A toy firm needs a remote-control toy robot on tracks for children from five to nine. It is a small character with a head, a torso, two arms and lit blue eyes. It drives about the living room and turns on the spot between furniture. It can also be shut in a clear ball, which it then rolls from inside. Parents want a toy that survives drops, runs for an afternoon and takes cells from any shop.

The character sheet asks for a yellow body, grey arms, black tracks and a blue face. These colours must not rub off in play. The ball and a 2.4 GHz handset already exist.

The firm moulds plastics and assembles in its own halls. Its suppliers offer toolmaking, presswork, turned and die-cast parts, springs, wire goods, painting, textiles, packaging, motors and circuit assembly.

| Target | Limit |
|---|---|
| Volume | 50,000 a year |
| Works cost, without cells | €8 at most |
| Ball, inside diameter | 183 mm |
| Mass, ready to run | 550 g at most |
| Supply | 6 V, replaceable household cells |
| Driving time on one set | 2 h at least |
| Speed on a hard floor | 0.35 m/s at least |
| Rug edge to cross | 4 mm |
| Control range | 5 m |
| Press on top of the head | 110 N |
| Press down on a hand | 50 N |
| Pull on any part a child can grip | 90 N |
| Drop on a hard floor | 850 mm |
| Safety | EN 71-1 and EN 62115; cells reached only with a tool |

## Design

Positions are in mm: x across from the middle, y to the rear, z up from the floor.

**1. What the floor, the ball and a child ask**

I plan for 450 g, or 4.4 N. A child's press is far larger: 110 N on the head puts 114 N on the floor contacts. The ball sets the envelope, since every corner must stay inside a 183 mm sphere. Turning on the spot needs a separately driven wheel on each side.

**2. Tracks that only look like tracks**

Real belts need two belts, more idlers and a tensioner, and they collect hair. In the ball, a flat belt run would touch the curved wall only at its ends. I mould the tracks as rigid black pods with cleats and hide a 30 mm wheel in each. A free 25 mm roller carries each front corner. This saves parts and assembly time, which the €8 needs.

**3. Wheels in the rear outer corners**

Near the tyre's outer shoulder, x = 66, the ball's section has a radius of √(91.5² − 66²) = 63 mm. The ball's centre lies about 51 mm above the robot's floor level. A wheel at mid-length, with its axle at z = 15, would reach only 36 + 15 = 51 mm from that centre, 12 mm short of the wall. At y = 33 and x = 62.5 the tyre's shoulder touches.

In front, the rounded cheeks of the pods glide on the wall. They are cheaper than angled rollers, but they rub. A crown roller on the head takes the contact when the robot leans or lifts.

**4. Two can motors and three gear stages**

Each size-130 motor gives 1 mN m at 9,000 rpm. Stages of 10:32, 10:32 and 10:34 make 34.8:1.

- Speed: π × 0.030 × 258 / 60 = 0.41 m/s.
- Running torque: 1 × 34.8 × 0.73 = 25 mN m a wheel; 102 at stall.
- Turning on the spot: the front rollers skid with 0.3 × 2.2 = 0.66 N at 67 mm. The wheels, 125 mm apart, each need 0.66 × 67 / 125 × 15 = 5.3 mN m.

Two stages would need 5.9:1 each. That means a 59-tooth output wheel, 35 mm across at module 0.6, which would strike the floor below an axle 15 mm up.

At stall the last mesh carries 102 / 10.2 = 10 N. Over a 3.2 mm face with a form factor of 0.3, that is 17 MPa, well under the 65 MPa or so at which acetal yields.

The 3 mm steel axle runs in greased moulded bores, so no bearings are bought. With 110 N on the head a wheel carries 29 N, 7.2 mm outside the middle of its bearing. The axle then sees 32 × 29 × 7.2 / (π × 3³) = 79 MPa.

**5. Cells low down, with ballast under them**

Driving draws about 2 × 0.25 A for the motors and 0.05 A for eyes and radio. AAA cells hold roughly 0.6 Ah at that rate, about an hour. AA cells hold roughly 1.5 Ah, so four of them lie side by side in the chassis.

A 51 × 4 mm steel disc under the cells adds 61 g. It lowers the centre of mass by about 4 mm, which helps the robot push the ball round. The mass limit leaves room for it.

**6. A door that holds cells and ballast**

The door has two rear tabs and one captive M2.5 screw in a steel nut, which bears repeated opening better than a thread in plastic. The screw's 5 mm head alone would press on only 14 mm² of plastic, and the hole's edge could yield in a drop. A 6 mm steel washer under the head, in a 6.4 mm recess, spreads the load over 23 mm². The dome of the head stands 0.5 mm out of the door, still 10 mm above the floor. A 90 N pull on the belly cap bends the door by about 1,430 N mm. A plain 1.6 mm plate, 62 mm wide, would see 54 MPa, too much for ABS. Three ribs, 4 mm high, stand in the gaps between the cells. They bring the skin to about 11 MPa in tension, with about 40 MPa in compression at the rib tips. ABS yields at about 45 MPa, so the ribs must become thicker if the pull test marks them. The vents and grille are blind, so nothing can be poked at the contacts.

**7. A body that leads a press to the wheels**

The load runs from head to neck shoulder, torso, waist and base shells, then through six screws into the chassis. Dowels and eight screws pass it on to the side plates, which hold axles and pods. On the crown roller, 55 N a side bears on a 1.8 mm rib under a 3 mm pin: 10 MPa.

Head and arms don't move, because each motion would cost a motor and gears. A 50 N press on a hand acts 33 mm ahead of the shoulder. Two pegs 14 mm apart resist it with 50 × 32.6 / 14 = 116 N each, about 5 MPa of shear on their 8 × 3.2 mm. The hand's centre lies 1.7 mm behind the front rollers' axis, so a press there doesn't tip the robot.

**8. Leads, fuses and switch**

The main board has keyed plugs for cells, both motors and eyes, so each group can be tested alone. The eye leads run through waist, a clip in the torso, and neck. Each motor has a fuse that holds 0.3 A and trips at 0.6 A, against a locked wheel. A slide switch at the back cuts every rail.

**Making 50,000 a year**

- Shells, chassis, plates, pods and door: injection-moulded ABS, mostly 1.4 to 2.4 mm thick, with draft. Blow moulding would give no screw bosses or joints inside.
- Colours: each colour is its own moulding, so there is no paint to rub off.
- Hands and lens: moulded PC. Gears, rollers and hubs: moulded acetal. Tyres: TPE.
- Axles: headed from wire and knurled. Ballast and contacts: stamped. Cell springs: coiled.
- Bought: motors, cells, pins, screws, washers, nut, switch, LEDs and plugs. Both boards come from the circuit supplier.

**Assembly and service**

1. Put nut, contacts and springs in the chassis; bend the contacts' tabs and solder the cell leads.
2. Build each gear train in its side plate, close it with the lid that carries the motor, and screw both drives on.
3. Fit main board, pod backs, wheels, rollers and pods, then the base back.
4. Close the arms round the hands. Lay arms, face, eye board and crown roller in the open front shells, route the eye leads, and close torso and head.
5. Slide the waist into the base back, plug in the eyes, and screw on the base front.
6. Load the cells, fit the door with cap and ballast, and drive its screw with the washer under the head.

One screw gives access to the cells. The outer shells also open with screws, but the lamps, badge and visor are glued.

**Check against the brief**

| Target | Verdict |
|---|---|
| Fits the 183 mm ball | Met at nominal sizes, with only 1 mm clear at the crown roller; to be tested with the smallest balls |
| Rolls the ball | Missed as drawn: the upper estimate, 41 mN m a wheel, exceeds the motors' running torque of 25; see below |
| Mass | Met by estimate: about 450 g against 550 g; to be confirmed by weighing |
| 6 V household cells | Met: four AA |
| 2 h driving | To be tested; 1.5 / 0.55 = 2.7 h expected |
| 0.35 m/s; turn on the spot | 0.41 m/s at the motors' rated point; to be tested as the cells run down. Under the same load it falls to 0.35 m/s at about 5.4 V, so the real floor load has to be worked out, and the gear ratio lowered if need be. Turning is met on a hard floor: 5.3 of 25 mN m |
| 4 mm rug edge | Belly clears the floor by 4.5 mm; gear cases and cheeks hang lower, beside the wheels and rollers; the climb is to be tested |
| 5 m range | To be tested |
| 110 N and 50 N presses | To be tested; the axle's 79 MPa is far below its steel's yield of over 200 MPa, and the crown rib's 10 and the pegs' 5 MPa are far below that of ABS |
| 90 N pull, 850 mm drop | To be tested |
| Colours | Met: moulded in |
| Tool for the cells | Met by the screwed door in normal use; not yet assured after a drop |
| EN 71-1, EN 62115 | To be tested |
| €8 | Not costed; dummy tracks, fixed limbs, can motors and moulded bearings serve it, but mouldings, bought parts and assembly with its 47 screws have to be priced before release |

The ball drive is the main trade-off. Going forward, the front cheeks wedge against the wall, and I estimate 16 to 41 mN m a wheel, depending on friction. Above 25 the robot slows, and a motor's fuse may open in time. Before release, the front rollers must therefore move outward until their shoulders roll on the wall, as the tyres' do, and the cheeks must draw back behind them. This adds no parts, but it needs a new layout. Seen from the side, a roller's far edge lies √(34.3² + 38.5²) + 12.5 = 64.1 mm from the ball's centre, so its shoulder would touch at x = √(91.5² − 64.1²) = 65 mm, 5 mm further out than now. The 16 mm pins would then end at x = 70, past the pods' faces at 69.3. Forks, pins and cheeks have to be laid out for this; the clearance at the crown roller and the torque are then to be worked out, and the drive tested in the ball. The model doesn't have this change yet: its front rollers still sit too far inward, and its cheeks still touch the wall.

The second weak spot is the edge of the door's screw hole, which may yield locally in a drop. The washer lowers the pressure there by more than a third. Since a child could reach the cells if the edge gave way, the drop test must still show before release that the door stays shut. If it doesn't, the 1.4 mm seat over the washer must be thickened.

design.py (build123d, millimetres) builds the pieces and their assembly, and ends with product, the parts list, where each made piece names the folder of its shop programs. Its other words: bodies: what moves as one, the first standing still; joins: how the copies of a body hold; joints: a tree, each at 0 in the pose drawn; holds_by: the pair that keeps a setting, or hand, or load; stops: copies that meet at the end of a range; couples: gears, screws, belts and cables; rolls: how it runs on the floor; cables: drawn only; order: each copy with the way it comes from, and how far; show: about six seconds of the product at work; along: threaded on before the wire is fixed; yearly: how many are made in a year; spec: the ratings, loads, sizes and flows of such a product; turn: leaves its place by turning; drives: what moves each axis. Part 1 of 3:

FILE: design.py
"""Remote-control toy robot on dummy tracks: two geared wheels, four AA cells, lit eyes."""

import math
from bisect import bisect
from collections import namedtuple
from functools import cache
from itertools import accumulate, pairwise

from build123d import *


# ---- Mouldings and screws
DRAFT, LEAST_DRAFT, DEEP_DRAFT = 0.7, 0.55, 1.5
SEAT_DRAFT = 5  # on the ring faces of neck and waist
FIT = 0.2  # play between mouldings
WALL, SHELL_WALL, RIB = 1.6, 2.0, 1.1
LIP_LENGTH, LIP_INSET = 1.2, 1.05  # the step joint round head, torso and base
LEAD_IN = 0.3
Screw = namedtuple("Screw", "d length head_d head_h pilot boss well floor")
SMALL = Screw(2.2, 6.5, 4.2, 1.83, 1.7, 4.6, 4.8, 1.3)
LARGE = Screw(2.6, 8, 4.9, 2.16, 2.0, 5.4, 5.4, 1.4)
DOOR_SCREW = Screw(2.5, 6, 5, 2.1, None, None, 6.4, 1.4)  # ISO 7045, into a nut; its well takes the washer
MOTOR_SCREW = Screw(2, 4, 4.5, 1.24, None, None, None, None)  # ISO 10642, into the motor's face
WELL_WALL = 1.2
PIN_D, SEAT_PLAY, RUN_PLAY = 2, 0.1, 0.2  # ISO 2338 pins, with their play in the blind seats that trap them and in the bores that run on them
PIN_SLIP, PIN_RUN = PIN_D + SEAT_PLAY, PIN_D + RUN_PLAY
GEAR_PIN_SEAT = 2.05
PEG_D, PEG_HOLE = 2, 2.1

# ---- Head, from its centre
# full: 2 is an ellipse, more is squarer; past: the widest line lies this far past the rim, which gives the shell its draft
Bulb = namedtuple("Bulb", "half_width half_depth above below full_plan full_above full_below past")
HEAD_Z = 122.5
HEAD = Bulb(26.9, 20.6, 15, 16, 2.2, 2.4, 2.4, 2)
BAND_WIDTH, BAND_HEIGHT = 5, 0.7
VISOR_Z, VISOR_Y = -2.7, -20.8  # centre and front face of the collar
COLLAR, COLLAR_BORE, EYE_WINDOW = (19.6, 8), (17.6, 6.1), (16.6, 5.3)
RIM, RIM_OPENING, RIM_THICKNESS = (19.9, 8.3), (17, 6), 2.1
LENS_FLANGE, LENS_FLANGE_THICKNESS, LENS_SPIGOT, LENS_RISE = (18.6, 7), 1.0, 0.6, 1.7
LENS_PLAY = 0.1  # in the rim's recess, so that the rim seats on the collar for its glue and not on the lens
GRID_PITCH, GRID_DEPTH = 1.5, 0.2
CROWN_Z, CROWN_D, CROWN_WIDTH = 10.2, 18, 5.2
CROWN_PIN_D, CROWN_PIN, CROWN_RIB, CROWN_RIB_DROP = 3, 16, 1.8, 7  # the pin lies in two ribs a side, which reach this far below it
SIDE_PLAY = 0.3
HEAD_SCREWS = [(x, VISOR_Z) for x in (-20, 20)]
EYE_X, EYE_BOARD, EYE_BOARD_Y = 8, (42, 8.4, 1.2), -3  # the board's face towards the lens
BOARD_SHOULDER, LED_STAND_OFF = 6.2, 8
RELIEF_HOLES, RELIEF_D = [(x, -2.4) for x in (-6.25, 6.25)], 1.1  # each lead is threaded through the board before it is soldered
REFLECTOR_THICKNESS, BOWL_D, BOWL_DEPTH, BOWL_ANGLE = 1, 7.6, 3.4, 18.5  # behind the lens

# ---- Torso, from its widest section
TORSO_Z = 83
TORSO = Bulb(34.7, 26.2, 23, 19.2, 2.8, 4.6, 4, 2)
YOKE_Z, YOKE_HEIGHT = 15.6, 0.7  # the shoulder plate overhangs the chest
STRAP_HEIGHT, STRAP_WIDTH = 1.25, 2.3
STRAP_RADIUS, STRAP_Z, STRAP_SPREAD = 15, 0.7, 9  # the U round the chest: middle of the rib, and the angle of its legs
CHEVRON, CHEVRON_PITCH, CHEVRON_DEPTH = [(1.1, 2.5), (9.7, 7.3), (9.7, 10.1), (1.1, 5.4)], 5.1, 0.9
BADGE, BADGE_Z, BADGE_Y, BADGE_THICKNESS, BADGE_PEG_X = (8, 3.4), 12, -25.1, 1.7, 4
NECK_R, NECK_Z = 12.5, 109.4  # up to the shoulder that the head stands on
NECK_SPIGOT_R, NECK_FLANGE_R, NECK_GROOVE = 10.5, 12.2, 2
WAIST_R, WAIST_Z = 19.5, 63.2
WAIST_SPIGOT_R, WAIST_FLANGE_R, WAIST_GROOVE = 15.5, 17.3, 2.6
KEY_WIDTH, KEY_HEIGHT = 3, 1.2  # clocks head and torso
TORSO_SCREWS, TORSO_JOINT_Y = [(x, z) for x in (-22, 22) for z in (-9, 10)], -9
LEAD_CLIP_AT, LEAD_CLIP_WIDTH, LEAD_SLOT = (-14.5, -10), 7, (1.7, 4)  # y, z of a forked rib that holds the eyes' leads off the seam

# ---- Arms, from the elbow: X to the rear, Y up, Z outward
ARM_X, ELBOW_Z = 38.3, 73
ARM_WALL = 1.4
UPPER_ARM, UPPER_ARM_Y, UPPER_ARM_FLAT = Bulb(7.2, 8.8, 17.8, 19.2, 2, 2.2, 2.8, 0.5), 10.8, 3.4
ARM_BANDS, ARM_BAND_WIDTH, ARM_BAND_HEIGHT = (7.6, 14), 2.8, 0.55
FOREARM_R, FOREARM_LENGTH = 7.1, 28.3
FOREARM_BANDS = (9, 13.8, 18.6, 23.4)
ARM_RELIEF = (11, 24)  # over this stretch of the forearm the flat towards the torso runs out
ARM_SCREWS = [(-19.8, 0), (0, 10.5)]  # from the inner side
ARM_PEGS = [(-12.5, 0), (0, 24.2)]
CROOK, CROOK_AT = (5, 4.6), 6.6  # a blend in the crook of the elbow
ELBOW_RIB_AT = 6.2  # ribs carry the walls of upper arm and forearm on through the elbow
SHOULDER_YS, SHOULDER_PEG, SHOULDER_LUG = (3.5, 17.5), (8, 3.2), 1.5  # two pegs, each with a lug above and below
SHOULDER_PAD_X, SHOULDER_PLAY, SHOULDER_LUG_THICKNESS = 31.4, 0.15, 2  # the lugs bear on pads inside the torso
HAND_R, HAND_Y = 7.3, -32.6
HAND_NOTCH, HAND_NOTCH_BACK, THUMB_D, THUMB_Y = 10.2, 1, 3.6, -3.1
THUMB_WEB = 1.4  # behind the thumb
WRIST_D, WRIST_FLANGE_D, WRIST_BORE, HAND_KEY = 9, 10.9, 6.8, 2

# ---- Base, from the floor under the robot's middle
BASE_Z, BASE_HALF_WIDTH = 10.5, 40.7
BASE_PROFILE = [(-29.5, 0, 0), (-38, 23, 30), (-38.2, 38, 80), (-36.6, 60.2, 13), (0, 62.3, 100),  # y, z, corner radius
                (36.6, 60.2, 13), (38.2, 38, 80), (37.6, 0, 0)]  # the back
HOOD_STEP, HOOD_Z, HOOD_EDGE, APRON_EDGE = 0.8, 33.8, 1.9, 1.1
BASE_WALL = HOOD_STEP + WALL
HOOD_NOTCH = [(15.2, HOOD_Z), (6.8, 41.8)]
KEEL_X, KEEL_ANGLE = 33, 31  # the underside slopes up from here towards the pods
LOW_WELL_Z, HIGH_WELL_Z = 31.7, 44.3
FRONT_WELLS = [(-31.7, LOW_WELL_Z), (31.7, LOW_WELL_Z), (0, HIGH_WELL_Z)]
BACK_WELLS = [(-15, LOW_WELL_Z), (15, LOW_WELL_Z), (0, HIGH_WELL_Z)]
VENT, VENT_PITCH, VENT_ROWS = (3.9, 1.1), 6.5, [(51, 6), (53.5, 5), (56, 4)]  # height, count
GRILLE = [(24.5, 26.9), (29.5, 31.4), (33.8, 35.3), (37.1, 38.5)]
GRILLE_HALF_WIDTH, GRILLE_ANGLE = 19, 41.5
VENT_DEPTH = 0.5  # vents and grille are dummies: the wall behind them is closed
LAMP, LAMP_CORNER = [(7.7, 44.8), (16, 36.7), (37.6, 36.7), (33.6, 44.8)], 4.5
LAMP_RECESS, LAMP_THICKNESS, LAMP_PEGS = 1.0, 1.2, [(18, 41), (29, 41)]
NOSE_Y, NOSE_R, NOSE_Z = -29.9, 6.9, 14  # covers the boss of the door's screw

# ---- Chassis, cells and door
CELL_D, CELL_LENGTH, CELL_PITCH, CELL_Z = 14.3, 50.3, 14.7, 19.6  # IEC LR6
CELL_X = [(k - 1.5) * CELL_PITCH for k in range(4)]
CONTACT_THICKNESS, CONTACT_HEIGHT, CONTACT_GAP = 0.5, 13, 1.4
TAB_WIDTH, TAB_LEG, END_TAB_X = 2.6, 3.6, 4.4  # the leg is bent down on the deck
LUG_HEIGHT, LUG_HOLE = 7.5, 1.2  # between its two tabs an end contact has a solder lug, which stands free above the deck
NUB_D, NUB_HEIGHT = 2.2, 0.6  # meets a plus pole, or centres a spring
SPRING_WIRE, SPRING_D, SPRING_FITTED, SPRING_FREE, SPRING_COILS = 0.5, 5, 4, 7, 3
BAY_HALF_WIDTH, BAY_FRONT, BAY_ROOF = 29.45, -26, 27
BAY_BACK = BAY_FRONT + CELL_LENGTH + SPRING_FITTED + NUB_HEIGHT + 2 * CONTACT_THICKNESS
DOOR_TOP, DECK_Z = BASE_Z + WALL, BAY_ROOF + WALL
CHASSIS_X, CHASSIS_FRONT, CHASSIS_BACK = BAY_HALF_WIDTH + WALL, BAY_FRONT - WALL, BAY_BACK + WALL
BLOCK = (5.8, 9)  # bosses for screws that lie flat
MOUNT_X, MOUNT_YS, MOUNT_ZS = 34.6, (-16, 28.6), (35, 45)  # each side plate is screwed to two towers, by a low and a high screw in each
MOUNTS, MOUNT_DOWELS = [(y, z) for y in MOUNT_YS for z in MOUNT_ZS], [(y, sum(MOUNT_ZS) / 2) for y in MOUNT_YS]
DOWEL_D, DOWEL_LENGTH = 2.4, 2.5  # locates the plate, between the screws
MOUNT_CORES = [(y, 30.4) for y in MOUNT_YS]  # the foot of each tower is cored like the dowel's hole
BULKHEAD, BULKHEAD_Z = 1.4, 43  # walls that brace each left tower against the right one
DOOR_SCREW_Y, NUT_FLATS, NUT_HEIGHT, NUT_BOSS_R = -30.7, 5, 2, 4.2  # ISO 4032 M2.5
RETAINER_D, RETAINER_THICKNESS = 4.5, 0.5  # keeps the screw in the door
DOOR_WASHER = (2.7, 6, 0.5)  # bore, across, thick: spreads the load of the screw's head on the door
KEEPER = (1.4, 5)  # a blade in the base front that reaches across the nut and keeps it square in its pocket
DOOR_TAB_X, DOOR_TAB, DOOR_TAB_RIB = CELL_PITCH, (6, 2.4, 1.5), (3, 6)  # wide, long, thick
CAP_D, CAP_Z, CAP_SCREWS = 55, 4.5, [(-CELL_PITCH, 0), (CELL_PITCH, 0)]  # to clear the edge of a 5 mat while one pair of wheels is up
CAP_BOSS_HEIGHT, CAP_PILOT = 2.7, 6  # on the door, between two cells; the pilot is blind, so that the rib runs over it unbroken
RIB_ROOT = 0.5  # radius at the roots of the door's and the pod backs' ribs
DOOR_RIB, DOOR_RIB_INSET = (1.4, 4), 2  # thick, high: three ribs between the cells carry the door from its screw to its tabs
DOOR_PAD, DOOR_PAD_Y = (22, 5.4, 1.5), -27.1  # wide, long, thick: it passes under the bay's front wall and ties the screw's ring to the middle rib
LEDGE_GAP = 0.35  # between the chassis and the ledge in the base back
LEDGE_RIB, LEDGE_RIB_SPAN, LEDGE_RIB_LEAN = 0.9, 7.6, 5  # a rib on each side of each tab hangs the ledge from the screw well above it
BALLAST_D, BALLAST_THICKNESS, BALLAST_HOLE = 51, 4, 8

# ---- Drive, in the side view (y, z)
MODULE, PINION_TEETH, WHEEL_TEETH, OUTPUT_TEETH, SHIFT, BACKLASH = 0.6, 10, 32, 34, 0.3, 0.08
FIRST_RATIO, LAST_RATIO = WHEEL_TEETH / PINION_TEETH, OUTPUT_TEETH / PINION_TEETH
FIRST_CENTRES = MODULE * (PINION_TEETH + WHEEL_TEETH) / 2
LAST_CENTRES = MODULE * (PINION_TEETH + OUTPUT_TEETH) / 2
WHEEL_FACE, PINION_FACE, OUTPUT_FACE, GEAR_PIN, PINION_BORE = 2.5, 4.5, 3.2, 12, 1.97
WHEEL_GAP, GEAR_BOSS = 1.1, 3.9  # between two wheels that overlap, more than their float and wobble; the thrust bosses that the tooth tips pass
OUTPUT_HUB, SPACER = (7, 0.4), (4.8, 4.3)  # on the output gear, across and long: the hub is pressed on, the thin spacer is clear of the axle
TYRE_D, TYRE_WIDTH, TYRE_STRETCH, TYRE_CROWN, TYRE_SHOULDER = 30, 8, 0.6, 0.15, 0.8
HUB_D, HUB_BEAD, HUB_FLOOR = 24, (2, 0.8), 1.2
WHEEL_X, AXLE_AT = 62.5, (33, TYRE_D / 2)  # in the pod's rear outer corner, where the tyre's shoulder reaches the wall of the ball
AXLE_D, AXLE_TIGHT, AXLE_RUN, AXLE_FROM = 3, 2.96, 3.2, 31.6  # it runs in greased bores, at 260 rpm under 1.5 N
AXLE_TO = WHEEL_X + TYRE_WIDTH / 2 - HUB_FLOOR
MOTOR_AT, SECOND_ANGLE = (5, 38), 15  # the second gear lies ahead of the axle, this far above the level
MOTOR_D, MOTOR_FLATS, MOTOR_LENGTH, MOTOR_NOSE, MOTOR_TAIL, MOTOR_SHAFT = 20, 15, 25, (6, 1.6), (10, 2), (2, 9.5)  # size 130
MOTOR_HOLES, MOTOR_HOLE_DEPTH = [(-6.2, 0), (6.2, 0)], 2.8  # M2, in its face
MOTOR_SCREWS = [(MOTOR_AT[0] + y, MOTOR_AT[1] + z) for y, z in MOTOR_HOLES]
LID_X, LID_FLANGE, LID_THICKNESS, LID_SOCKET, LID_JOINT_X = 31.3, 1.3, 2, 7, 34.7
MOTOR_SCREW_X = LID_X + LID_THICKNESS - 0.1  # the top of their heads
FIRST_X, SECOND_X, OUTPUT_X = (33.9 + k * (WHEEL_FACE + WHEEL_GAP) for k in range(3))  # inboard faces of the three wheels
GEAR_ROOM, GEARBOX_WALL = 11.5, 1.3
LID_SCREWS = [(-5.5, 20.5), (19.5, 47.5)]
PLATE_X, PLATE_EDGE = 46.8, 3
PLATE_SKIRT_X, PLATE_SKIRT_END = 37, (15, 24)  # ahead of and above this corner the skirt is short, and clears the chassis
BEARING_D, BEARING_TO, BEARING_LENGTH, BEARING_RELIEF = 7, 57.8, 5, 3.9
POD_MOUNTS, POD_MOUNT_LENGTH = [(MOUNT_YS[0], 53), (MOUNT_YS[0], 23.6), (26, 52.5)], 8.6

# ---- Track pods, in the side view; X from the robot's middle
POD_X, POD_FACE = PLATE_X, 69.3
POD_AT, POD, POD_CORNER = (1.5, 38.5), (84, 59.6), 27
POD_FACE_WALL, POD_BORDER, POD_FIELD = 2.2, 3, 0.8
CLEAT_PITCH, CLEAT_WIDTH, CLEAT_HEIGHT = 12.4, 5, 1
POD_RING_INSET, POD_RING_WIDTH, POD_RELIEF = 8.5, 6.5, 1.7
POD_SCREWS, POD_JOINT_X, POD_PILOT = [(1.5, 37.5), (26, 37.5)], 62.5, 7.5  # joint and pilot
POD_RIB, POD_RIB_LEAD_IN = 1, 0.5  # a cross of ribs on the pod's back braces its posts and backs the pod's face and wall
POD_HUB_D = (21, 13)  # wheel shapes in relief round the screw wells
TRACK_X, ROLLER_AT, ROLLER_D, ROLLER_WIDTH, ROLLER_PIN = 57, (-34.3, 12.5), 25, 6.4, 16
ROLLER_HUB, ROLLER_WEB, ROLLER_RIM = 1.4, 1.8, 2  # walls
CHEEK_AT, OUTER_CHEEK_R, INNER_CHEEK_R = (-32, 12.4), 10.4, 7
CHEEK_ROUND = 2  # in the ball the front cheeks glide on this edge
REAR_CHEEK_AT = (31, 13.5)  # covers the drive wheel's hub; the tyre stands out past it all round
FORK_Y, FORK_Z = -19.5, 25.5  # the opening of the fork ends here

# ---- Main board
BOARD_Z, BOARD_THICKNESS, BOARD_HALF_WIDTH, BOARD_FRONT, BOARD_BACK = 48.6, 1.6, 26, -21, 31
BOARD_TOP = BOARD_Z + BOARD_THICKNESS
BOARD_SCREWS, BOARD_POSTS, BOARD_PILOT = [(-22, -15), (22, 21)], [(22, -15), (-22, 21)], 6.5
SOCKET, SOCKET_PITCH, SOCKET_PIN_Y = (5.9, 7.6, 4.8), 2, 6.25  # JST S2B-PH-K: wide, deep, high; pins behind the mouth
SOCKETS = {"right motor": (-7, BOARD_FRONT), "left motor": (7, BOARD_FRONT), "cells": (14.5, BOARD_FRONT), "eyes": (-14.5, BOARD_FRONT)}  # their mouths
SWITCH, SWITCH_AT, SWITCH_TRAVEL, SWITCH_KNOB = (8.6, 4.4, 4.4), (-9, 28.6), 2, (2, 7)
SWITCH_LEG_X, SWITCH_LEG, SWITCH_LEG_HOLE = 4.1, (0.4, 1), 1.3  # the legs of its frame take the finger's force
SWITCH_Z = BOARD_TOP + SWITCH[2] / 2
SLIDER, SLIDER_FLANGE, SLIDER_Y = (6, 4.4, 9), (12, 4.8, 1), 31.4  # the cap on its stem: wide, high, long; the flange lies behind the shell's slot
SLIDER_SOCKET, SLIDER_RIDGE, SLIDER_RIDGE_PITCH = 1.97, (1.3, 3.6, 0.5), 2


# ---- Shapes and features that several pieces share

ON_PLANE = (Align.CENTER, Align.CENTER, Align.MIN)


def slope(length, angle=DRAFT):
    return length * math.tan(math.radians(angle))


def facing(name, at):
    """A sketch plane that looks along an axis; its points are (x, z) from front and back, (x, y) from above."""
    return {"front": Plane.XZ.offset(-at), "up": Plane.XY.offset(at)}[name]


@cache
def oval_points(full, count):
    """Points at even steps round an oval of radius 1, from its top."""
    fine = []
    for k in range(1441):
        s, c = math.sin(k * math.pi / 720), math.cos(k * math.pi / 720)
        r = (abs(s) ** full + abs(c) ** full) ** (-1 / full)
        fine.append((r * s, r * c))
    run = [0, *accumulate(math.dist(p, q) for p, q in zip(fine, fine[1:]))]
    return [fine[bisect(run, run[-1] * k / count - 1e-3)] for k in range(count)]


@cache
def bulb(size, inset=0.0):
    """The front of head, torso or upper arm, lofted through ovals; inset gives the faces inside and outside it."""
    a, b = size.half_width - inset, size.half_depth + size.past - inset
    rows = [(s, -t * (size.below - inset)) for s, t in oval_points(size.full_below, 40)[1:10]]
    rows += [(s, t * (size.above - inset)) for s, t in oval_points(size.full_above, 40)[10:0:-1]]
    if size.full_above > 4:  # square shoulders need one more oval to stay flat
        s, t = oval_points(size.full_above, 80)[3]
        rows.insert(-1, (s, t * (size.above - inset)))
    rings = [[(-a * s * u, size.past + b * s * v, z) for u, v in oval_points(size.full_plan, 20)] for s, z in rows]
    return Solid.make_loft([Wire([Edge.make_spline(ring, periodic=True, parameters=list(range(21)))]) for ring in rings])


def slab(x0, x1, y0, y1, z0, z1, mode=Mode.ADD):
    add(Solid.make_box(x1 - x0, y1 - y0, z1 - z0, Plane(origin=(x0, y0, z0))), mode=mode)


def pegs(plane, points, d, length, mode=Mode.ADD, draft=DRAFT):
    """Round features that are d across on the plane and widen by the draft along its normal; a negative length runs against it."""
    way, end_d = plane.z_dir * math.copysign(1, length), d + 2 * slope(abs(length), draft)
    places = [Plane(plane.from_local_coords(p), x_dir=plane.x_dir.rotate(Axis((0, 0, 0), way), 100), z_dir=way) for p in points]
    add([Solid.make_cone(d / 2, end_d / 2, abs(length), p) if draft else Solid.make_cylinder(d / 2, abs(length), p) for p in places], mode=mode)


def bores(plane, points, d, depth, draft=0.0):
    """Holes on core pins, each with a lead-in."""
    pegs(plane, points, d, depth, Mode.SUBTRACT, -draft)
    pegs(plane, points, d + 2 * LEAD_IN, math.copysign(LEAD_IN, depth), Mode.SUBTRACT, -45)


def pilots(plane, points, screw, depth):
    """Holes in which tapping screws form their thread."""
    bores(plane, points, screw.pilot + 0.1, depth, DRAFT)


def well_tubes(plane, points, screw, length, draft=DRAFT):
    pegs(plane, points, screw.well + 2 * WELL_WALL, length, draft=draft)


def wells(plane, points, screw, length, draft=DRAFT):
    """Deep seats for screw heads, from the joint face outward."""
    pegs(plane, points, screw.d + 0.2, length, Mode.SUBTRACT, 0)
    pegs(plane.offset(math.copysign(screw.floor, length)), points, screw.well, length, Mode.SUBTRACT, draft)


def blocks(plane, points, size, height, mode=Mode.ADD, draft=DRAFT):
    """Oblong features, of that size on the plane, that narrow by the draft; a negative height runs against its normal."""
    less = 2 * slope(abs(height), draft)
    ends = [(plane, size), (plane.offset(height), (size[0] - less, size[1] - less))]
    add([Solid.make_loft([Wire.make_polygon([at.from_local_coords((x + i * w / 2, y + j * h / 2)) for i, j in ((-1, -1), (1, -1), (1, 1), (-1, 1))])
                          for at, (w, h) in ends], ruled=True) for x, y in points], mode=mode)


def round_roots(z):
    """Rounds the roots of the ribs drawn so far, which stand on the level z."""
    slab(-100, 100, -100, 100, z - 1, z)
    floor = faces().filter_by(Plane.XY).filter_by_position(Axis.Z, z - 0.01, z + 0.01)[0]
    fillet([edge for wire in floor.inner_wires() for edge in wire.edges()], RIB_ROOT)
    slab(-100, 100, -100, 100, z - 1, z, Mode.SUBTRACT)


def turned(profile, mode=Mode.ADD):
    """A ring or plug from its (radius, z) corners."""
    with BuildSketch(Plane.YZ) as section:
        Polygon(*profile, align=None)
    revolve(section.sketch, Axis.Z, mode=mode)


def ellipse(plane, size, length, at=(0, 0), mode=Mode.ADD, draft=DRAFT):
    """An oval feature of these half axes that narrows by the draft along the plane's normal."""
    less = slope(abs(length), draft)
    start = Plane(plane.from_local_coords(at), x_dir=plane.x_dir, z_dir=plane.z_dir)
    add(Solid.make_loft([Wire.make_ellipse(*size, start), Wire.make_ellipse(size[0] - less, size[1] - less, start.offset(length))], ruled=True), mode=mode)


def grown(size, by):
    return tuple(v + by for v in size)


def both_sides(points):
    return [points, [(-x, z) for x, z in reversed(points)]]


def mirrored(shape, about):
    with BuildPart() as piece:
        add(shape)
        mirror(about=about, mode=Mode.REPLACE)
    return piece.part


def front_only():
    slab(-100, 100, -100, 0, -100, 100, Mode.INTERSECT)


def step_joint(size, stretches, play):
    """The lip of a front shell along these (x0, x1, z0, z1) stretches of its rim or, with play, the rebate for it in the back shell."""
    with BuildPart() as step:
        for x0, x1, z0, z1 in stretches:
            slab(x0 - play, x1 + play, *((-LIP_LENGTH - play, 1) if play else (-0.5, LIP_LENGTH)), z0 - play, z1 + play)
        add(bulb(size, LIP_INSET - 0.75 * play), mode=Mode.INTERSECT)
    return step.part


def keyway(seat_z, spigot_r):
    """The notch in a collar for the key on neck or waist."""
    blocks(facing("front", 0), [(0, seat_z + 2)], (KEY_WIDTH + 2 * FIT + 0.2, 9), spigot_r + KEY_HEIGHT + FIT, Mode.SUBTRACT, 0.5)


# ---- Head; its back shell is drawn as a front and mirrored

NECK_SEAT = NECK_Z - HEAD_Z
NECK_RISE = slope(NECK_R - NECK_SPIGOT_R, SEAT_DRAFT)
HEAD_LIPS = [(-40, -9.5, -9.5, 20), (9.5, 40, -9.5, 20)]
HEAD_JOINT_Y = EYE_BOARD_Y + EYE_BOARD[2] + 0.1
CROWN_SLOT = CROWN_WIDTH + 2 * SIDE_PLAY
ROOTED = 1.5  # bosses and ribs end this far under the outside


@cache
def head_outside():
    with BuildPart() as band:
        add(bulb(HEAD, -BAND_HEIGHT))
        blocks(facing("front", 1), [(0, 12)], (BAND_WIDTH, 24), 30, Mode.INTERSECT)
    with BuildPart() as half:
        add(bulb(HEAD))
        add(band.part)
        front_only()
    return half.part


def head_fittings():
    """The ring that grips the neck, and the bearings of the crown roller's pin."""
    top = NECK_SEAT + NECK_RISE + NECK_GROOVE - FIT
    turned([(0, -30), (30, -30), (30, top + slope(30 - NECK_SPIGOT_R, SEAT_DRAFT)), (NECK_SPIGOT_R, top), (0, top)])
    for x in (CROWN_SLOT / 2 + slope(8) + CROWN_RIB / 2, CROWN_PIN / 2):  # ribs that carry the pin; the outer ones also stop its ends
        blocks(facing("front", 2), [(s * x, CROWN_Z) for s in (-1, 1)], (CROWN_RIB, 2 * CROWN_RIB_DROP), 23, draft=-DRAFT)
    front_only()


def head_openings():
    """The neck's seat, the crown roller's slot and the seats of its pin."""
    r, bore = NECK_R + FIT, NECK_SPIGOT_R + FIT
    turned([(0, -30), (r, -30), (r, NECK_SEAT - slope(FIT, SEAT_DRAFT)), (bore, NECK_SEAT + NECK_RISE - slope(FIT, SEAT_DRAFT)), (bore, NECK_SEAT + 3), (0, NECK_SEAT + 3)], Mode.SUBTRACT)
    blocks(facing("front", 2), [(0, CROWN_Z + 2)], (CROWN_SLOT + 2 * slope(8), 12), CROWN_D / 2 + 2.3, Mode.SUBTRACT)
    pegs(Plane.YZ.offset(-CROWN_PIN / 2 - 0.1), [(0, CROWN_Z)], CROWN_PIN_D + SEAT_PLAY, CROWN_PIN + FIT, Mode.SUBTRACT, 0)


def make_head_front():
    joint, visor = facing("front", HEAD_JOINT_Y), facing("front", VISOR_Y)
    with BuildPart() as inside:
        head_fittings()
        pegs(facing("front", EYE_BOARD_Y), HEAD_SCREWS, BOARD_SHOULDER, 18)
        pegs(joint, HEAD_SCREWS, SMALL.boss, 2, draft=0)
        add(bulb(HEAD, ROOTED), mode=Mode.INTERSECT)
    with BuildPart() as shell:
        add(head_outside())
        ellipse(visor, COLLAR, -13, (0, VISOR_Z), draft=-DRAFT)
        add(step_joint(HEAD, HEAD_LIPS, 0))
        add(bulb(HEAD, SHELL_WALL), mode=Mode.SUBTRACT)
        add(inside.part)
        head_openings()
        ellipse(visor, grown(RIM, FIT), 3, (0, VISOR_Z), Mode.SUBTRACT, 0)
        ellipse(visor.offset(1), grown(COLLAR_BORE, 0.1), -1 - LENS_SPIGOT - REFLECTOR_THICKNESS, (0, VISOR_Z), Mode.SUBTRACT, 0)
        ellipse(visor, EYE_WINDOW, -12, (0, VISOR_Z), Mode.SUBTRACT)
        pilots(joint, HEAD_SCREWS, SMALL, 8)
    return shell.part


def make_head_back():
    joint = facing("front", -HEAD_JOINT_Y)
    with BuildPart() as inside:
        head_fittings()
        well_tubes(joint, HEAD_SCREWS, SMALL, 20)
        add(bulb(HEAD, ROOTED), mode=Mode.INTERSECT)
    with BuildPart() as shell:
        add(head_outside())
        add(bulb(HEAD, SHELL_WALL), mode=Mode.SUBTRACT)
        add(step_joint(HEAD, HEAD_LIPS, FIT), mode=Mode.SUBTRACT)
        add(inside.part)
        head_openings()
        keyway(NECK_SEAT, NECK_SPIGOT_R)
        wells(joint, HEAD_SCREWS, SMALL, 25)
        mirror(about=Plane.XZ, mode=Mode.REPLACE)
    return shell.part


def make_visor_rim():
    with BuildPart() as rim:
        ellipse(Plane.XY, RIM, RIM_THICKNESS, draft=2)
        fillet(rim.edges().group_by(Axis.Z)[-1], 0.7)
        ellipse(Plane.XY, RIM_OPENING, RIM_THICKNESS, mode=Mode.SUBTRACT, draft=-3)
        ellipse(Plane.XY, grown(LENS_FLANGE, 0.1), LENS_FLANGE_THICKNESS + LENS_PLAY, mode=Mode.SUBTRACT)
    return rim.part


def make_visor_lens():
    a, b = grown(RIM_OPENING, -0.1)
    edge = LENS_FLANGE_THICKNESS + 0.5
    with BuildPart() as dome:
        radius = (b * b + LENS_RISE ** 2) / (2 * LENS_RISE)
        with Locations((0, 0, edge + LENS_RISE - radius)):
            Sphere(radius, rotation=(0, 90, 180))
        scale(by=(a / b, 1, 1), about=(0, 0, 0))
        ellipse(Plane.XY.offset(0.2), (a, b), 5, mode=Mode.INTERSECT)
    with BuildPart() as lens:
        ellipse(Plane.XY, LENS_FLANGE, LENS_FLANGE_THICKNESS)
        ellipse(Plane.XY, COLLAR_BORE, -LENS_SPIGOT)
        add(dome.part)
        cells = [(i * GRID_PITCH, j * GRID_PITCH) for i in range(-11, 12) for j in range(-4, 5)]  # dimples that spread the light
        blocks(facing("up", -LENS_SPIGOT - 0.1), [(x, y) for x, y in cells if math.hypot(x / (a - 0.9), y / (b - 0.8)) < 1], (1.3, 1.3), GRID_DEPTH + 0.1, Mode.SUBTRACT, 45)
    return lens.part


def make_eye_reflector():
    """A plate with a bowl round each LED, which keeps the light out of the head."""
    front, eyes = facing("up", -LENS_SPIGOT), [(-EYE_X, 0), (EYE_X, 0)]
    with BuildPart() as reflector:
        ellipse(front, COLLAR_BORE, -REFLECTOR_THICKNESS)
        pegs(front, eyes, BOWL_D + 1.9, -BOWL_DEPTH, draft=-BOWL_ANGLE)
        pegs(front, eyes, BOWL_D, -BOWL_DEPTH, Mode.SUBTRACT, -BOWL_ANGLE)
    return reflector.part


def web(z, inner_d, outer_d, depth):
    """A ring groove in a wheel's face, which leaves a web as thick as its rim."""
    with BuildPart() as groove:
        pegs(facing("up", z), [(0, 0)], outer_d, depth, draft=-3)
        pegs(facing("up", z), [(0, 0)], inner_d, depth, Mode.SUBTRACT, 3)
    return groove.part


def roller(d, width, edge, pin_d, cored):
    """A wheel that runs loose on a pin: hub, web and a slightly crowned rim. cored: the sides, 1 and -1, from which it is hollowed."""
    r, half, bore = d / 2, width / 2, pin_d + RUN_PLAY
    with BuildPart() as wheel:
        with BuildSketch(Plane.XZ):
            with BuildLine():
                Polyline((r - 0.15, half), (0, half), (0, -half), (r - 0.15, -half))
                ThreePointArc((r - 0.15, -half), (r, 0), (r - 0.15, half))
            make_face()
            fillet(vertices().group_by(Axis.X)[-1], edge)
        revolve(axis=Axis.Z)
        for side in cored:
            add(web(side * half, bore + 2 * ROLLER_HUB, d - 2 * ROLLER_RIM, -side * (width - ROLLER_WEB) / len(cored)), mode=Mode.SUBTRACT)
        bores(facing("up", half), [(0, 0)], bore, -half)
        bores(facing("up", -half), [(0, 0)], bore, half)
    return wheel.part


def make_crown_roller():
    return roller(CROWN_D, CROWN_WIDTH, 0.7, CROWN_PIN_D, (1, -1))


def make_eye_board():
    with BuildPart() as board:
        with BuildSketch():
            Rectangle(*EYE_BOARD[:2])
            with Locations(*[(x + math.copysign(2, x), 0) for x, _ in HEAD_SCREWS]):
                SlotCenterToCenter(4, SMALL.boss + FIT, mode=Mode.SUBTRACT)
            with Locations((0, EYE_BOARD[1] / 2)):
                SlotOverall(CROWN_SLOT + 3, 2.2, mode=Mode.SUBTRACT)  # clears the crown roller
            with Locations(*LED_PINS, *EYE_PADS):
                Circle(LEAD_HOLE / 2, mode=Mode.SUBTRACT)
            with Locations(*RELIEF_HOLES):
                Circle(RELIEF_D / 2, mode=Mode.SUBTRACT)
        extrude(amount=EYE_BOARD[2])
    return board.part


# ---- Torso; its back shell is drawn as a front and mirrored

TORSO_LIPS = [(-40, -14, 12.5, 30), (14, 40, 12.5, 30), (-40, -22, -30, -11), (22, 40, -30, -11)]
SHOULDER_ZS = [ELBOW_Z + y - TORSO_Z for y in SHOULDER_YS]
LUG_REACH, LUG_SEAT = SHOULDER_PEG[1] / 2 + SHOULDER_LUG, ARM_X - SHOULDER_PAD_X + SHOULDER_PLAY
WAIST_DISH = slope(WAIST_R - WAIST_SPIGOT_R, SEAT_DRAFT)
NECK_BORE_R, WAIST_BORE_R = NECK_SPIGOT_R - WALL, WAIST_SPIGOT_R - WALL


def strap_outline(radius, y):
    """The U on the chest, closed above the shoulders."""
    c, s, rise = math.cos(math.radians(STRAP_SPREAD)), math.sin(math.radians(STRAP_SPREAD)), 30
    low = (radius * c, STRAP_Z - radius * s)
    high = (low[0] + slope(rise - low[1], STRAP_SPREAD), rise)
    with BuildSketch(facing("front", y)) as outline:
        with BuildLine():
            ThreePointArc((-low[0], low[1]), (0, STRAP_Z - radius), low)
            Polyline(low, high, (-high[0], rise), (-low[0], low[1]))
        make_face()
    return outline.sketch


def spigot(seat_z, way, outside_r, spigot_r, flange_r, groove):
    """Neck (way 1) or waist (way -1): a shoulder, a groove for the other shell's collar, and a flange."""
    seat = seat_z + way * slope(outside_r - spigot_r, SEAT_DRAFT)
    under = seat + way * groove
    rim = under + way * slope(flange_r - spigot_r, SEAT_DRAFT)
    turned([(0, 0), (outside_r, 0), (outside_r, seat_z), (spigot_r, seat), (spigot_r, under), (flange_r, rim), (flange_r, rim + way * 1.2),
            (0, rim + way * (1.2 + slope(flange_r, SEAT_DRAFT)))])


@cache
def torso_outside():
    """Half the torso with its shoulder plate, the strap round the chest, the neck and the waist."""
    with BuildPart() as yoke:
        add(bulb(TORSO, -YOKE_HEIGHT))
        blocks(facing("front", 2), [(0, YOKE_Z + 9.7)], (90, 20), 35, Mode.INTERSECT)
    with BuildPart() as strap:
        half, less = STRAP_WIDTH / 2, slope(31, LEAST_DRAFT)
        loft([strap_outline(STRAP_RADIUS + half, 1), strap_outline(STRAP_RADIUS + half - less, -30)], ruled=True)
        loft([strap_outline(STRAP_RADIUS - half, 1), strap_outline(STRAP_RADIUS - half + less, -30)], ruled=True, mode=Mode.SUBTRACT)
        add(bulb(TORSO, -STRAP_HEIGHT), mode=Mode.INTERSECT)
    with BuildPart() as half:
        add(bulb(TORSO))
        add(yoke.part)
        add(strap.part)
        spigot(NECK_Z - TORSO_Z, 1, NECK_R, NECK_SPIGOT_R, NECK_FLANGE_R, NECK_GROOVE)
        spigot(WAIST_Z - TORSO_Z, -1, WAIST_R, WAIST_SPIGOT_R, WAIST_FLANGE_R, WAIST_GROOVE)
        front_only()
    return half.part


def torso_openings():
    """The way for the eyes' leads through neck and waist, and the slots for the shoulder pegs."""
    step = NECK_Z - TORSO_Z - SHELL_WALL
    turned([(0, -40), (WAIST_BORE_R, -40), (WAIST_BORE_R, 0), (NECK_R - SHELL_WALL, 0), (NECK_R - SHELL_WALL, step), (NECK_BORE_R, step + 0.8), (NECK_BORE_R, 40), (0, 40)], Mode.SUBTRACT)
    shoulder_slots(FIT / 2, Mode.SUBTRACT)


def shoulder_slots(play, mode=Mode.ADD):
    deep, high = (v / 2 + play for v in SHOULDER_PEG)
    blocks(facing("front", -deep), [(x, z) for x in (-45, 45) for z in SHOULDER_ZS], (30, 2 * high), -deep - 5, mode, -DRAFT)


def shoulder_pads():
    blocks(facing("front", 0), [(s * (SHOULDER_PAD_X + 3), z) for s in (-1, 1) for z in SHOULDER_ZS], (6, 2 * (LUG_REACH + FIT)), 14, draft=-LEAST_DRAFT)


def make_torso_front():
    joint, badge = facing("front", TORSO_JOINT_Y), facing("front", BADGE_Y)
    with BuildPart() as inside:
        pegs(joint, TORSO_SCREWS, LARGE.boss, 20, draft=DEEP_DRAFT)
        shoulder_pads()
        clip, fork = facing("front", LEAD_CLIP_AT[0]), [(0, LEAD_CLIP_AT[1])]
        blocks(clip, fork, (LEAD_CLIP_WIDTH, RIB), 12, draft=-DRAFT)
        blocks(clip, fork, (LEAD_SLOT[0] + 0.1, 3), LEAD_SLOT[1], Mode.SUBTRACT)
        blocks(clip, fork, (LEAD_SLOT[0] + 1.4, 4), 0.7, Mode.SUBTRACT, 45)
        add(bulb(TORSO, ROOTED), mode=Mode.INTERSECT)
    with BuildPart() as chevrons:
        with BuildSketch(facing("front", -20)):
            for k in range(3):
                for corners in both_sides([(x, z - k * CHEVRON_PITCH) for x, z in CHEVRON]):
                    Polygon(*corners, align=None)
        extrude(amount=10)
        add(bulb(TORSO, CHEVRON_DEPTH), mode=Mode.SUBTRACT)
    with BuildPart() as shell:
        add(torso_outside())
        add(step_joint(TORSO, TORSO_LIPS, 0))
        add(bulb(TORSO, SHELL_WALL), mode=Mode.SUBTRACT)
        add(inside.part)
        torso_openings()
        add(chevrons.part, mode=Mode.SUBTRACT)
        ellipse(badge, grown(BADGE, 0.1), 3, (0, BADGE_Z), Mode.SUBTRACT, 0)
        bores(badge, [(x, BADGE_Z) for x in (-BADGE_PEG_X, BADGE_PEG_X)], PEG_HOLE, -4)
        pilots(joint, TORSO_SCREWS, LARGE, 10)
    return shell.part


def make_torso_back():
    joint = facing("front", -TORSO_JOINT_Y)
    with BuildPart() as inside:
        well_tubes(joint, TORSO_SCREWS, LARGE, 36, DEEP_DRAFT)
        shoulder_pads()
        add(bulb(TORSO, ROOTED), mode=Mode.INTERSECT)
    with BuildPart() as shell:
        add(torso_outside())
        for z, groove, r in ((NECK_Z, NECK_GROOVE, NECK_SPIGOT_R), (WAIST_Z, -WAIST_GROOVE, WAIST_SPIGOT_R)):
            blocks(facing("front", 1 - r), [(0, z - TORSO_Z + groove / 2 + math.copysign(0.2, groove))], (KEY_WIDTH, abs(groove) + 1), 1 + KEY_HEIGHT)
        add(bulb(TORSO, SHELL_WALL), mode=Mode.SUBTRACT)
        add(step_joint(TORSO, TORSO_LIPS, FIT), mode=Mode.SUBTRACT)
        add(inside.part)
        torso_openings()
        wells(joint, TORSO_SCREWS, LARGE, 40, DEEP_DRAFT)
        mirror(about=Plane.XZ, mode=Mode.REPLACE)
    return shell.part


def make_badge():
    with BuildPart() as badge:
        ellipse(Plane.XY, BADGE, BADGE_THICKNESS, draft=2)
        fillet(badge.edges().group_by(Axis.Z)[-1], 0.4)
        ellipse(facing("up", BADGE_THICKNESS - 0.3), grown(BADGE, -1.3), 0.5, mode=Mode.SUBTRACT, draft=-30)
        pegs(Plane.XY, [(-BADGE_PEG_X, 0), (BADGE_PEG_X, 0)], PEG_D, -2, draft=0)
    return badge.part


# ---- Arms and hands; the inner half is drawn like the outer one and mirrored

def upper_arm(inset):
    return bulb(UPPER_ARM, inset).moved(Location((0, UPPER_ARM_Y, 0), (-90, 0, 0)))


def arm_relief(inset):
    """Flattens the inner half where it lies against the torso."""
    flat, full = UPPER_ARM_FLAT - inset, FOREARM_R + 1.3 - inset
    with BuildSketch(Plane.XZ) as plan:
        Polygon((20, -12), (20, flat), (-ARM_RELIEF[0], flat), (-ARM_RELIEF[1], full), (-40, full), (-40, -12), align=None)
    extrude(plan.sketch, 40, both=True, mode=Mode.INTERSECT)


@cache
def arm_body(inset, inner=False):
    """An upper arm of oval section and a round forearm, both with raised bands."""
    with BuildPart() as arm:
        if inner:
            add(arm_body(inset))
            arm_relief(inset)
        else:
            r, end, high, wide = FOREARM_R - inset, FOREARM_LENGTH - inset, ARM_BAND_HEIGHT, ARM_BAND_WIDTH
            if not inset:
                blocks(facing("up", -2), [(0, y + wide / 2) for y in ARM_BANDS], (30, wide + 0.1), 14)
                add(upper_arm(-high), mode=Mode.INTERSECT)
            add(upper_arm(inset))
            bands = [] if inset else [p for x in FOREARM_BANDS for p in ((x, r), (x + high / 2, r + high), (x + wide - high / 2, r + high), (x + wide, r))]
            with BuildSketch(Plane.XZ):
                Polygon(*[(-x, -y) for x, y in [(0, 0), (0, r - 1.5), (7, r), *bands, (end - slope(r, SEAT_DRAFT), r), (end, 0)]], align=None)
            revolve(axis=Axis.X)
            if not inset:
                ellipse(Plane(origin=(-1.4, -1.4, 0), x_dir=(-1, 1, 0), z_dir=(1, 1, 0)), CROOK, 4, (CROOK_AT, 0), draft=0)
    return arm.part


def arm_half(inner, inside):
    """The shell of half an arm with what stands in it, and the hole for the wrist."""
    add(arm_body(0, inner))
    add(arm_body(ARM_WALL, inner), mode=Mode.SUBTRACT)
    add(inside)
    slab(-50, 50, -50, 50, 0, 50, Mode.INTERSECT)
    pegs(Plane.YZ.offset(-FOREARM_LENGTH - 1), [(0, 0)], WRIST_D + FIT, ARM_WALL + 1.5, Mode.SUBTRACT, 0)


@cache
def make_left_arm_outer():
    with BuildPart() as inside:
        pegs(Plane.XY, ARM_SCREWS + ARM_PEGS, SMALL.boss, 10)
        blocks(Plane.XY, [(-ELBOW_RIB_AT, 1)], (RIB, 20), 10, draft=-DRAFT)
        blocks(Plane.XY, [(-1, ELBOW_RIB_AT)], (20, RIB), 10, draft=-DRAFT)
        add(arm_body(ARM_WALL / 2, False), mode=Mode.INTERSECT)
    with BuildPart() as shell:
        arm_half(False, inside.part)
        slab(-FOREARM_LENGTH - 1, -FOREARM_LENGTH + ARM_WALL + 0.5, -(HAND_KEY + FIT) / 2, (HAND_KEY + FIT) / 2, 0, WRIST_FLANGE_D / 2, Mode.SUBTRACT)  # keyway for the hand
        pilots(Plane.XY, ARM_SCREWS, SMALL, 5.9)
        for at, depth in zip(ARM_PEGS, (5.2, 3)):
            bores(Plane.XY, [at], PEG_HOLE, depth)
    return shell.part


def lug_windows(mode=Mode.ADD):
    """The openings through which the mould reaches under the lugs."""
    size = (SHOULDER_PEG[0] + 2 * FIT, SHOULDER_LUG + FIT / 2)
    places = [(0, y + s * (SHOULDER_PEG[1] + size[1]) / 2) for y in SHOULDER_YS for s in (-1, 1)]
    blocks(facing("up", LUG_SEAT), places, size, -LUG_SEAT - 0.5, mode, -LEAST_DRAFT)


@cache
def make_left_arm_inner():
    places, (low, high) = [(0, y) for y in SHOULDER_YS], SHOULDER_YS
    with BuildPart() as inside:
        well_tubes(Plane.XY, ARM_SCREWS, SMALL, 10)
        pegs(Plane.XY, ARM_PEGS, PEG_D + 1.2, 5)
        blocks(Plane.XY, [(-ELBOW_RIB_AT, 1)], (2 * RIB, 20), 5, draft=-DRAFT)
        blocks(facing("up", LUG_SEAT), [(0, (low + high) / 2)], (20, high - low + SHOULDER_PEG[1]), -LUG_SEAT, draft=LEAST_DRAFT)  # solid from one shoulder peg to the other
        add(arm_body(ARM_WALL / 2, True), mode=Mode.INTERSECT)
    with BuildPart() as shell:
        arm_half(True, inside.part)
        pegs(Plane.XY, ARM_PEGS, PEG_D, -2.5, draft=-2)
        wells(Plane.XY, ARM_SCREWS, SMALL, 10)
        blocks(facing("up", UPPER_ARM_FLAT), places, grown(SHOULDER_PEG, 2 * slope(LUG_SEAT - UPPER_ARM_FLAT, LEAST_DRAFT)), LUG_SEAT - UPPER_ARM_FLAT, draft=LEAST_DRAFT)
        lug_windows(Mode.SUBTRACT)
        blocks(facing("up", LUG_SEAT), places, (SHOULDER_PEG[0], 2 * LUG_REACH), SHOULDER_LUG_THICKNESS, draft=3)
        mirror(about=Plane.XY, mode=Mode.REPLACE)
    return shell.part


def make_right_arm_outer():
    return mirrored(make_left_arm_outer(), Plane.XY)


def make_right_arm_inner():
    return mirrored(make_left_arm_inner(), Plane.XY)


def make_hand():
    """A ball with a notch and a thumb on the side towards the other hand, on a hollow stem."""
    back = -HAND_Y - FOREARM_LENGTH + 0.3  # the arm's end wall lies behind this
    flange, stem, rim = back + ARM_WALL + 0.3, WRIST_D / 2, WRIST_FLANGE_D / 2
    edge = math.sqrt(HAND_R ** 2 - (back - 0.2) ** 2)
    with BuildPart() as thumb:
        pegs(Plane.XY, [(THUMB_Y, 0)], THUMB_D, -HAND_R, draft=-1)
        blocks(Plane.XY, [(THUMB_Y / 2 + HAND_NOTCH_BACK / 2, 0)], (HAND_NOTCH_BACK - THUMB_Y + 1, THUMB_WEB), -HAND_R + 1.8, draft=1)
        Sphere(HAND_R - 0.3, rotation=(90, 0, 0), mode=Mode.INTERSECT)
    with BuildPart() as hand:
        with BuildSketch(Plane.XZ):
            with BuildLine():
                ThreePointArc((-HAND_R, 0), (0, HAND_R), (back - 0.2, edge))
                Polyline((back - 0.2, edge), (back, stem), (flange, stem), (flange + 0.1, rim), (flange + 1.3, rim), (flange + 1.3, 0), (-HAND_R, 0))
            make_face()
        revolve(axis=Axis.X)
        slab(back - 0.5, flange + 0.5, -HAND_KEY / 2, HAND_KEY / 2, 0, rim - 0.2)  # key
        blocks(facing("up", -0.4), [(HAND_NOTCH_BACK - 5, 0)], (10, HAND_NOTCH), -HAND_R, Mode.SUBTRACT, -1)
        add(thumb.part)
        add(hand_hollow(), mode=Mode.SUBTRACT)
    return hand.part


def hand_hollow():
    with BuildPart() as hollow:
        pegs(Plane.YZ.offset(-4.6), [(0, 0)], WRIST_BORE - 0.3, 15)
        blocks(Plane.YZ.offset(HAND_NOTCH_BACK + 1.3), [(0, -3)], (12, 8), -8, Mode.SUBTRACT, -DRAFT)
    return hollow.part


# ---- Base shells

BASE_LIPS = [(-38, -WAIST_R - 2), (WAIST_R + 2, 38)]


@cache
def base_outline(inset):
    """The base from the side; it runs on below the underside."""
    with BuildSketch() as outline:
        Polygon(*[(y, z) for y, z, _ in reversed(BASE_PROFILE)], align=None)
        for y, z, radius in BASE_PROFILE:
            if radius:
                fillet(outline.vertices().sort_by_distance((y, z, 0))[0], radius)
        if inset:
            offset(amount=-inset)
    return outline.sketch


def base_prism(inset, mode=Mode.ADD):
    extrude(Plane.YZ * base_outline(inset), 50, both=True, mode=mode)


def keel(inset=0.0):
    """The underside from the front: flat in the middle, sloping up at both sides."""
    z, x = BASE_Z + inset, KEEL_X - slope(inset, KEEL_ANGLE / 2)
    half = [(x, z), (55, z + slope(55 - x, KEEL_ANGLE)), (55, 80)]
    return [corner for side in both_sides(half) for corner in side]


def base_skin(way, inset, edge):
    """Hood or apron of the front (way -1) or back (way 1), with rounded sides."""
    with BuildPart() as skin:
        base_prism(inset)
        blocks(facing("front", -3 * way), [(0, 35)], (2 * (BASE_HALF_WIDTH - inset), 100), -45 * way, Mode.INTERSECT)
        sides = [e for e in skin.edges() if abs(e.center().X) > 30]
        fillet([e for e in sides if e.center().Z > 2 and e.center().Y * way > -2.9], edge)
    return skin.part


def base_shell(way, hood_edge, places, joint):
    """What both shells share: hood over apron, the collar for the waist, and the screw wells."""
    with BuildPart() as hood:
        with BuildSketch(Plane.XZ):
            Polygon((-50, HOOD_Z), *hood_edge, (50, HOOD_Z), (50, 70), (-50, 70), align=None)
            with Locations((0, HIGH_WELL_Z)):
                Circle(LARGE.well / 2 + 1.4)
        extrude(amount=50, both=True)
        add(base_skin(way, 0, HOOD_EDGE), mode=Mode.INTERSECT)
    with BuildPart() as tubes:
        well_tubes(joint, places, LARGE, -12 * way)
        base_prism(BASE_WALL - 0.5, Mode.INTERSECT)
    with BuildPart() as shell:
        add(base_skin(way, HOOD_STEP, APRON_EDGE))
        add(hood.part)
        turned([(0, 55), (WAIST_R, 55), (WAIST_R, WAIST_Z), (10, WAIST_Z - slope(WAIST_R - 10, SEAT_DRAFT)), (0, 60)])
        if way < 0:
            pegs(facing("up", NOSE_Z), [(0, NOSE_Y)], 2 * NOSE_R, 14, draft=0)
        with BuildSketch(Plane.XZ):
            Polygon(*keel(), align=None)
        extrude(amount=-50 * way, mode=Mode.INTERSECT)
        base_prism(BASE_WALL, Mode.SUBTRACT)
        add(tubes.part)
        wells(joint, places, LARGE, -12 * way)
        bore, pocket, under = WAIST_SPIGOT_R + FIT, WAIST_FLANGE_R + FIT, WAIST_Z - WAIST_DISH - WAIST_GROOVE + FIT
        turned([(0, 55), (pocket, 55), (pocket, under - slope(pocket - bore, SEAT_DRAFT)), (bore, under), (bore, 70), (0, 70)], Mode.SUBTRACT)
    return shell.part


def base_step(play):
    with BuildPart() as step:
        for x0, x1 in BASE_LIPS:
            slab(x0 - play, x1 + play, -0.5, LIP_LENGTH + play, 50, 70)
        base_prism(BASE_WALL - LIP_INSET - 0.75 * play, Mode.INTERSECT)
        base_prism(BASE_WALL + play, Mode.SUBTRACT)
    return step.part


def lamp_outline(corners, play):
    with BuildSketch(facing("front", -30)) as outline:
        Polygon(*corners, align=None)
        fillet(outline.vertices().group_by(Axis.Y)[-1].sort_by(lambda v: abs(v.X))[-1], LAMP_CORNER)
        if play:
            offset(amount=play)
    return outline.sketch

def make_base_front():
    notch = [(-x, z) for x, z in HOOD_NOTCH] + HOOD_NOTCH[::-1]
    with BuildPart() as recesses:
        for corners in both_sides(LAMP):
            extrude(lamp_outline(corners, FIT), 10)
        base_prism(LAMP_RECESS, Mode.SUBTRACT)
    with BuildPart() as vents:
        with BuildSketch(facing("front", -29)):
            for z, count in VENT_ROWS:
                with Locations((0, z)), GridLocations(VENT_PITCH, 0, count, 1):
                    SlotOverall(*VENT)
        extrude(amount=10, taper=-DRAFT)
        base_prism(VENT_DEPTH, Mode.SUBTRACT)
    with BuildPart() as grille:
        with BuildSketch(facing("front", -29)):
            for z0, z1 in GRILLE:
                with Locations((0, z0)):
                    width = 2 * (GRILLE_HALF_WIDTH - slope(z0 - GRILLE[0][0], GRILLE_ANGLE))
                    Trapezoid(width, z1 - z0, 90 - GRILLE_ANGLE, align=(Align.CENTER, Align.MIN))
        extrude(amount=10, taper=-DRAFT)
        base_prism(HOOD_STEP + VENT_DEPTH, Mode.SUBTRACT)
    with BuildPart() as shell:
        add(base_shell(-1, notch, FRONT_WELLS, facing("front", CHASSIS_FRONT)))
        add(base_step(0))
        add([recesses.part, vents.part, grille.part], mode=Mode.SUBTRACT)
        pegs(facing("up", BASE_Z), [(0, NOSE_Y)], 2 * (NOSE_R - WALL), 20, Mode.SUBTRACT, 0)
        slab(-NOSE_R - FIT, NOSE_R + FIT, -40, -25, 0, NOSE_Z, Mode.SUBTRACT)
        root, tip = NOSE_Y - NOSE_R + 1, DOOR_SCREW_Y + NUT_FLATS / 2 - 0.1
        blocks(facing("front", root), [(0, KEEPER_Z + KEEPER[1] / 2)], KEEPER, root - tip)
        pegs(facing("front", -29), sum(both_sides(LAMP_PEGS), []), PEG_HOLE, 10, Mode.SUBTRACT, 0)
    return shell.part


def make_base_back():
    gear_case_top = AXLE_AT[1] + GEAR_ROOM + GEARBOX_WALL
    joint, ledge_z = facing("front", CHASSIS_BACK), BASE_Z + WALL / 2
    with BuildPart() as ribs:
        with BuildSketch(joint.offset(-LEDGE_GAP)), Locations(*[(s * DOOR_TAB_X, ledge_z) for s in (-1, 1)]):
            for width, mode in ((LEDGE_RIB_SPAN + 2 * LEDGE_RIB, Mode.ADD), (LEDGE_RIB_SPAN, Mode.SUBTRACT)):
                Trapezoid(width, LOW_WELL_Z - ledge_z, 90 - LEDGE_RIB_LEAN, align=(Align.CENTER, Align.MIN), mode=mode)
        extrude(amount=-6, taper=-DRAFT)
        base_prism(BASE_WALL - 0.5, Mode.INTERSECT)
        pegs(joint, BACK_WELLS, LARGE.well + WELL_WALL, -12, Mode.SUBTRACT)
    with BuildPart() as shell:
        add(base_shell(1, [], BACK_WELLS, joint))
        add(base_step(FIT), mode=Mode.SUBTRACT)
        blocks(facing("front", 36), [(0, ledge_z)], (2 * CHASSIS_X, WALL - 0.05), 36 - CHASSIS_BACK - LEDGE_GAP)  # the door's tabs lie on this ledge
        add(ribs.part)
        blocks(Plane.XZ, [(0, WAIST_Z)], (KEY_WIDTH + 2 * FIT + 0.2, 9), -(WAIST_SPIGOT_R + KEY_HEIGHT + FIT), Mode.SUBTRACT, 0.5)
        blocks(facing("front", 28), [(SWITCH_AT[0], SWITCH_Z)], (SLIDER[0] + SWITCH_TRAVEL + 2 * SIDE_PLAY, SLIDER[1] + 2 * SIDE_PLAY), -12, Mode.SUBTRACT, 0)
        blocks(facing("front", 34), [(s * (LID_X - 0.15 + 10), gear_case_top + FIT - 15) for s in (-1, 1)], (20, 30), -6, Mode.SUBTRACT, -DRAFT)  # the gear cases stand out here
    return shell.part


@cache
def make_left_lamp():
    with BuildPart() as lamp:
        extrude(lamp_outline(LAMP, 0), 10)
        base_prism(LAMP_RECESS - LAMP_THICKNESS, Mode.INTERSECT)
        base_prism(LAMP_RECESS, Mode.SUBTRACT)
        pegs(facing("front", -34.8), LAMP_PEGS, PEG_D, 2.6, draft=0)
    return lamp.part


def make_right_lamp():
    return mirrored(make_left_lamp(), Plane.YZ)


# ---- Chassis, cell contacts and door

FRONT_CONTACTS = [(CELL_X[0], 1), (0, 2), (CELL_X[3], 1)]  # middle, cells reached
BACK_CONTACTS = [(-CELL_PITCH, 2), (CELL_PITCH, 2)]
CONTACT_Z = BAY_ROOF - CONTACT_HEIGHT / 2
NUT_Z = NOSE_Z + 2
KEEPER_Z = NUT_Z + NUT_HEIGHT + 1.1  # clear of the screw's tip
TAB_KNEE = CONTACT_HEIGHT / 2 + WALL - CONTACT_THICKNESS  # where the bend of a contact's tab begins
TAB_BEND = math.pi / 2 * 1.5 * CONTACT_THICKNESS
LUG_HOLE_Z = DECK_Z + LUG_HEIGHT - 1.5


def contact_width(cells):
    return cells * CELL_PITCH - CONTACT_GAP


def cell_places(cells):
    return [(k - (cells - 1) / 2) * CELL_PITCH for k in range(cells)]


def tab_places(cells):
    return cell_places(cells) if cells > 1 else [-END_TAB_X, END_TAB_X]


def keeper_slot(play, mode=Mode.ADD):
    blocks(facing("up", KEEPER_Z - FIT), [(0, DOOR_SCREW_Y - 4)], (KEEPER[0] + 2 * play, 6), 12, mode, -DRAFT)


def flat_bosses():
    """The screws that lie flat in the chassis: for front, back, left and right the plane, looking out, and their places on it."""
    return [(facing("front", CHASSIS_FRONT), FRONT_WELLS), (Plane(origin=(0, CHASSIS_BACK, 0), x_dir=(-1, 0, 0), z_dir=(0, 1, 0)), BACK_WELLS),
            (Plane.YZ.offset(MOUNT_X), MOUNTS), (Plane(origin=(-MOUNT_X, 0, 0), x_dir=(0, -1, 0), z_dir=(-1, 0, 0)), [(-y, z) for y, z in MOUNTS])]


def gear_case_clearance(mode=Mode.ADD):
    """The rear towers overhang the gear cases."""
    blocks(facing("up", DECK_Z), [(s * (CHASSIS_X + 4), MOUNT_YS[1]) for s in (-1, 1)], (8, 8), MOUNT_ZS[0] - BLOCK[0] / 2 - DECK_Z, mode)


def tower_cores():
    """Where the high bosses are cored from the bay."""
    return [(0, CHASSIS_FRONT + 5.4), (0, CHASSIS_BACK - 5.4)]
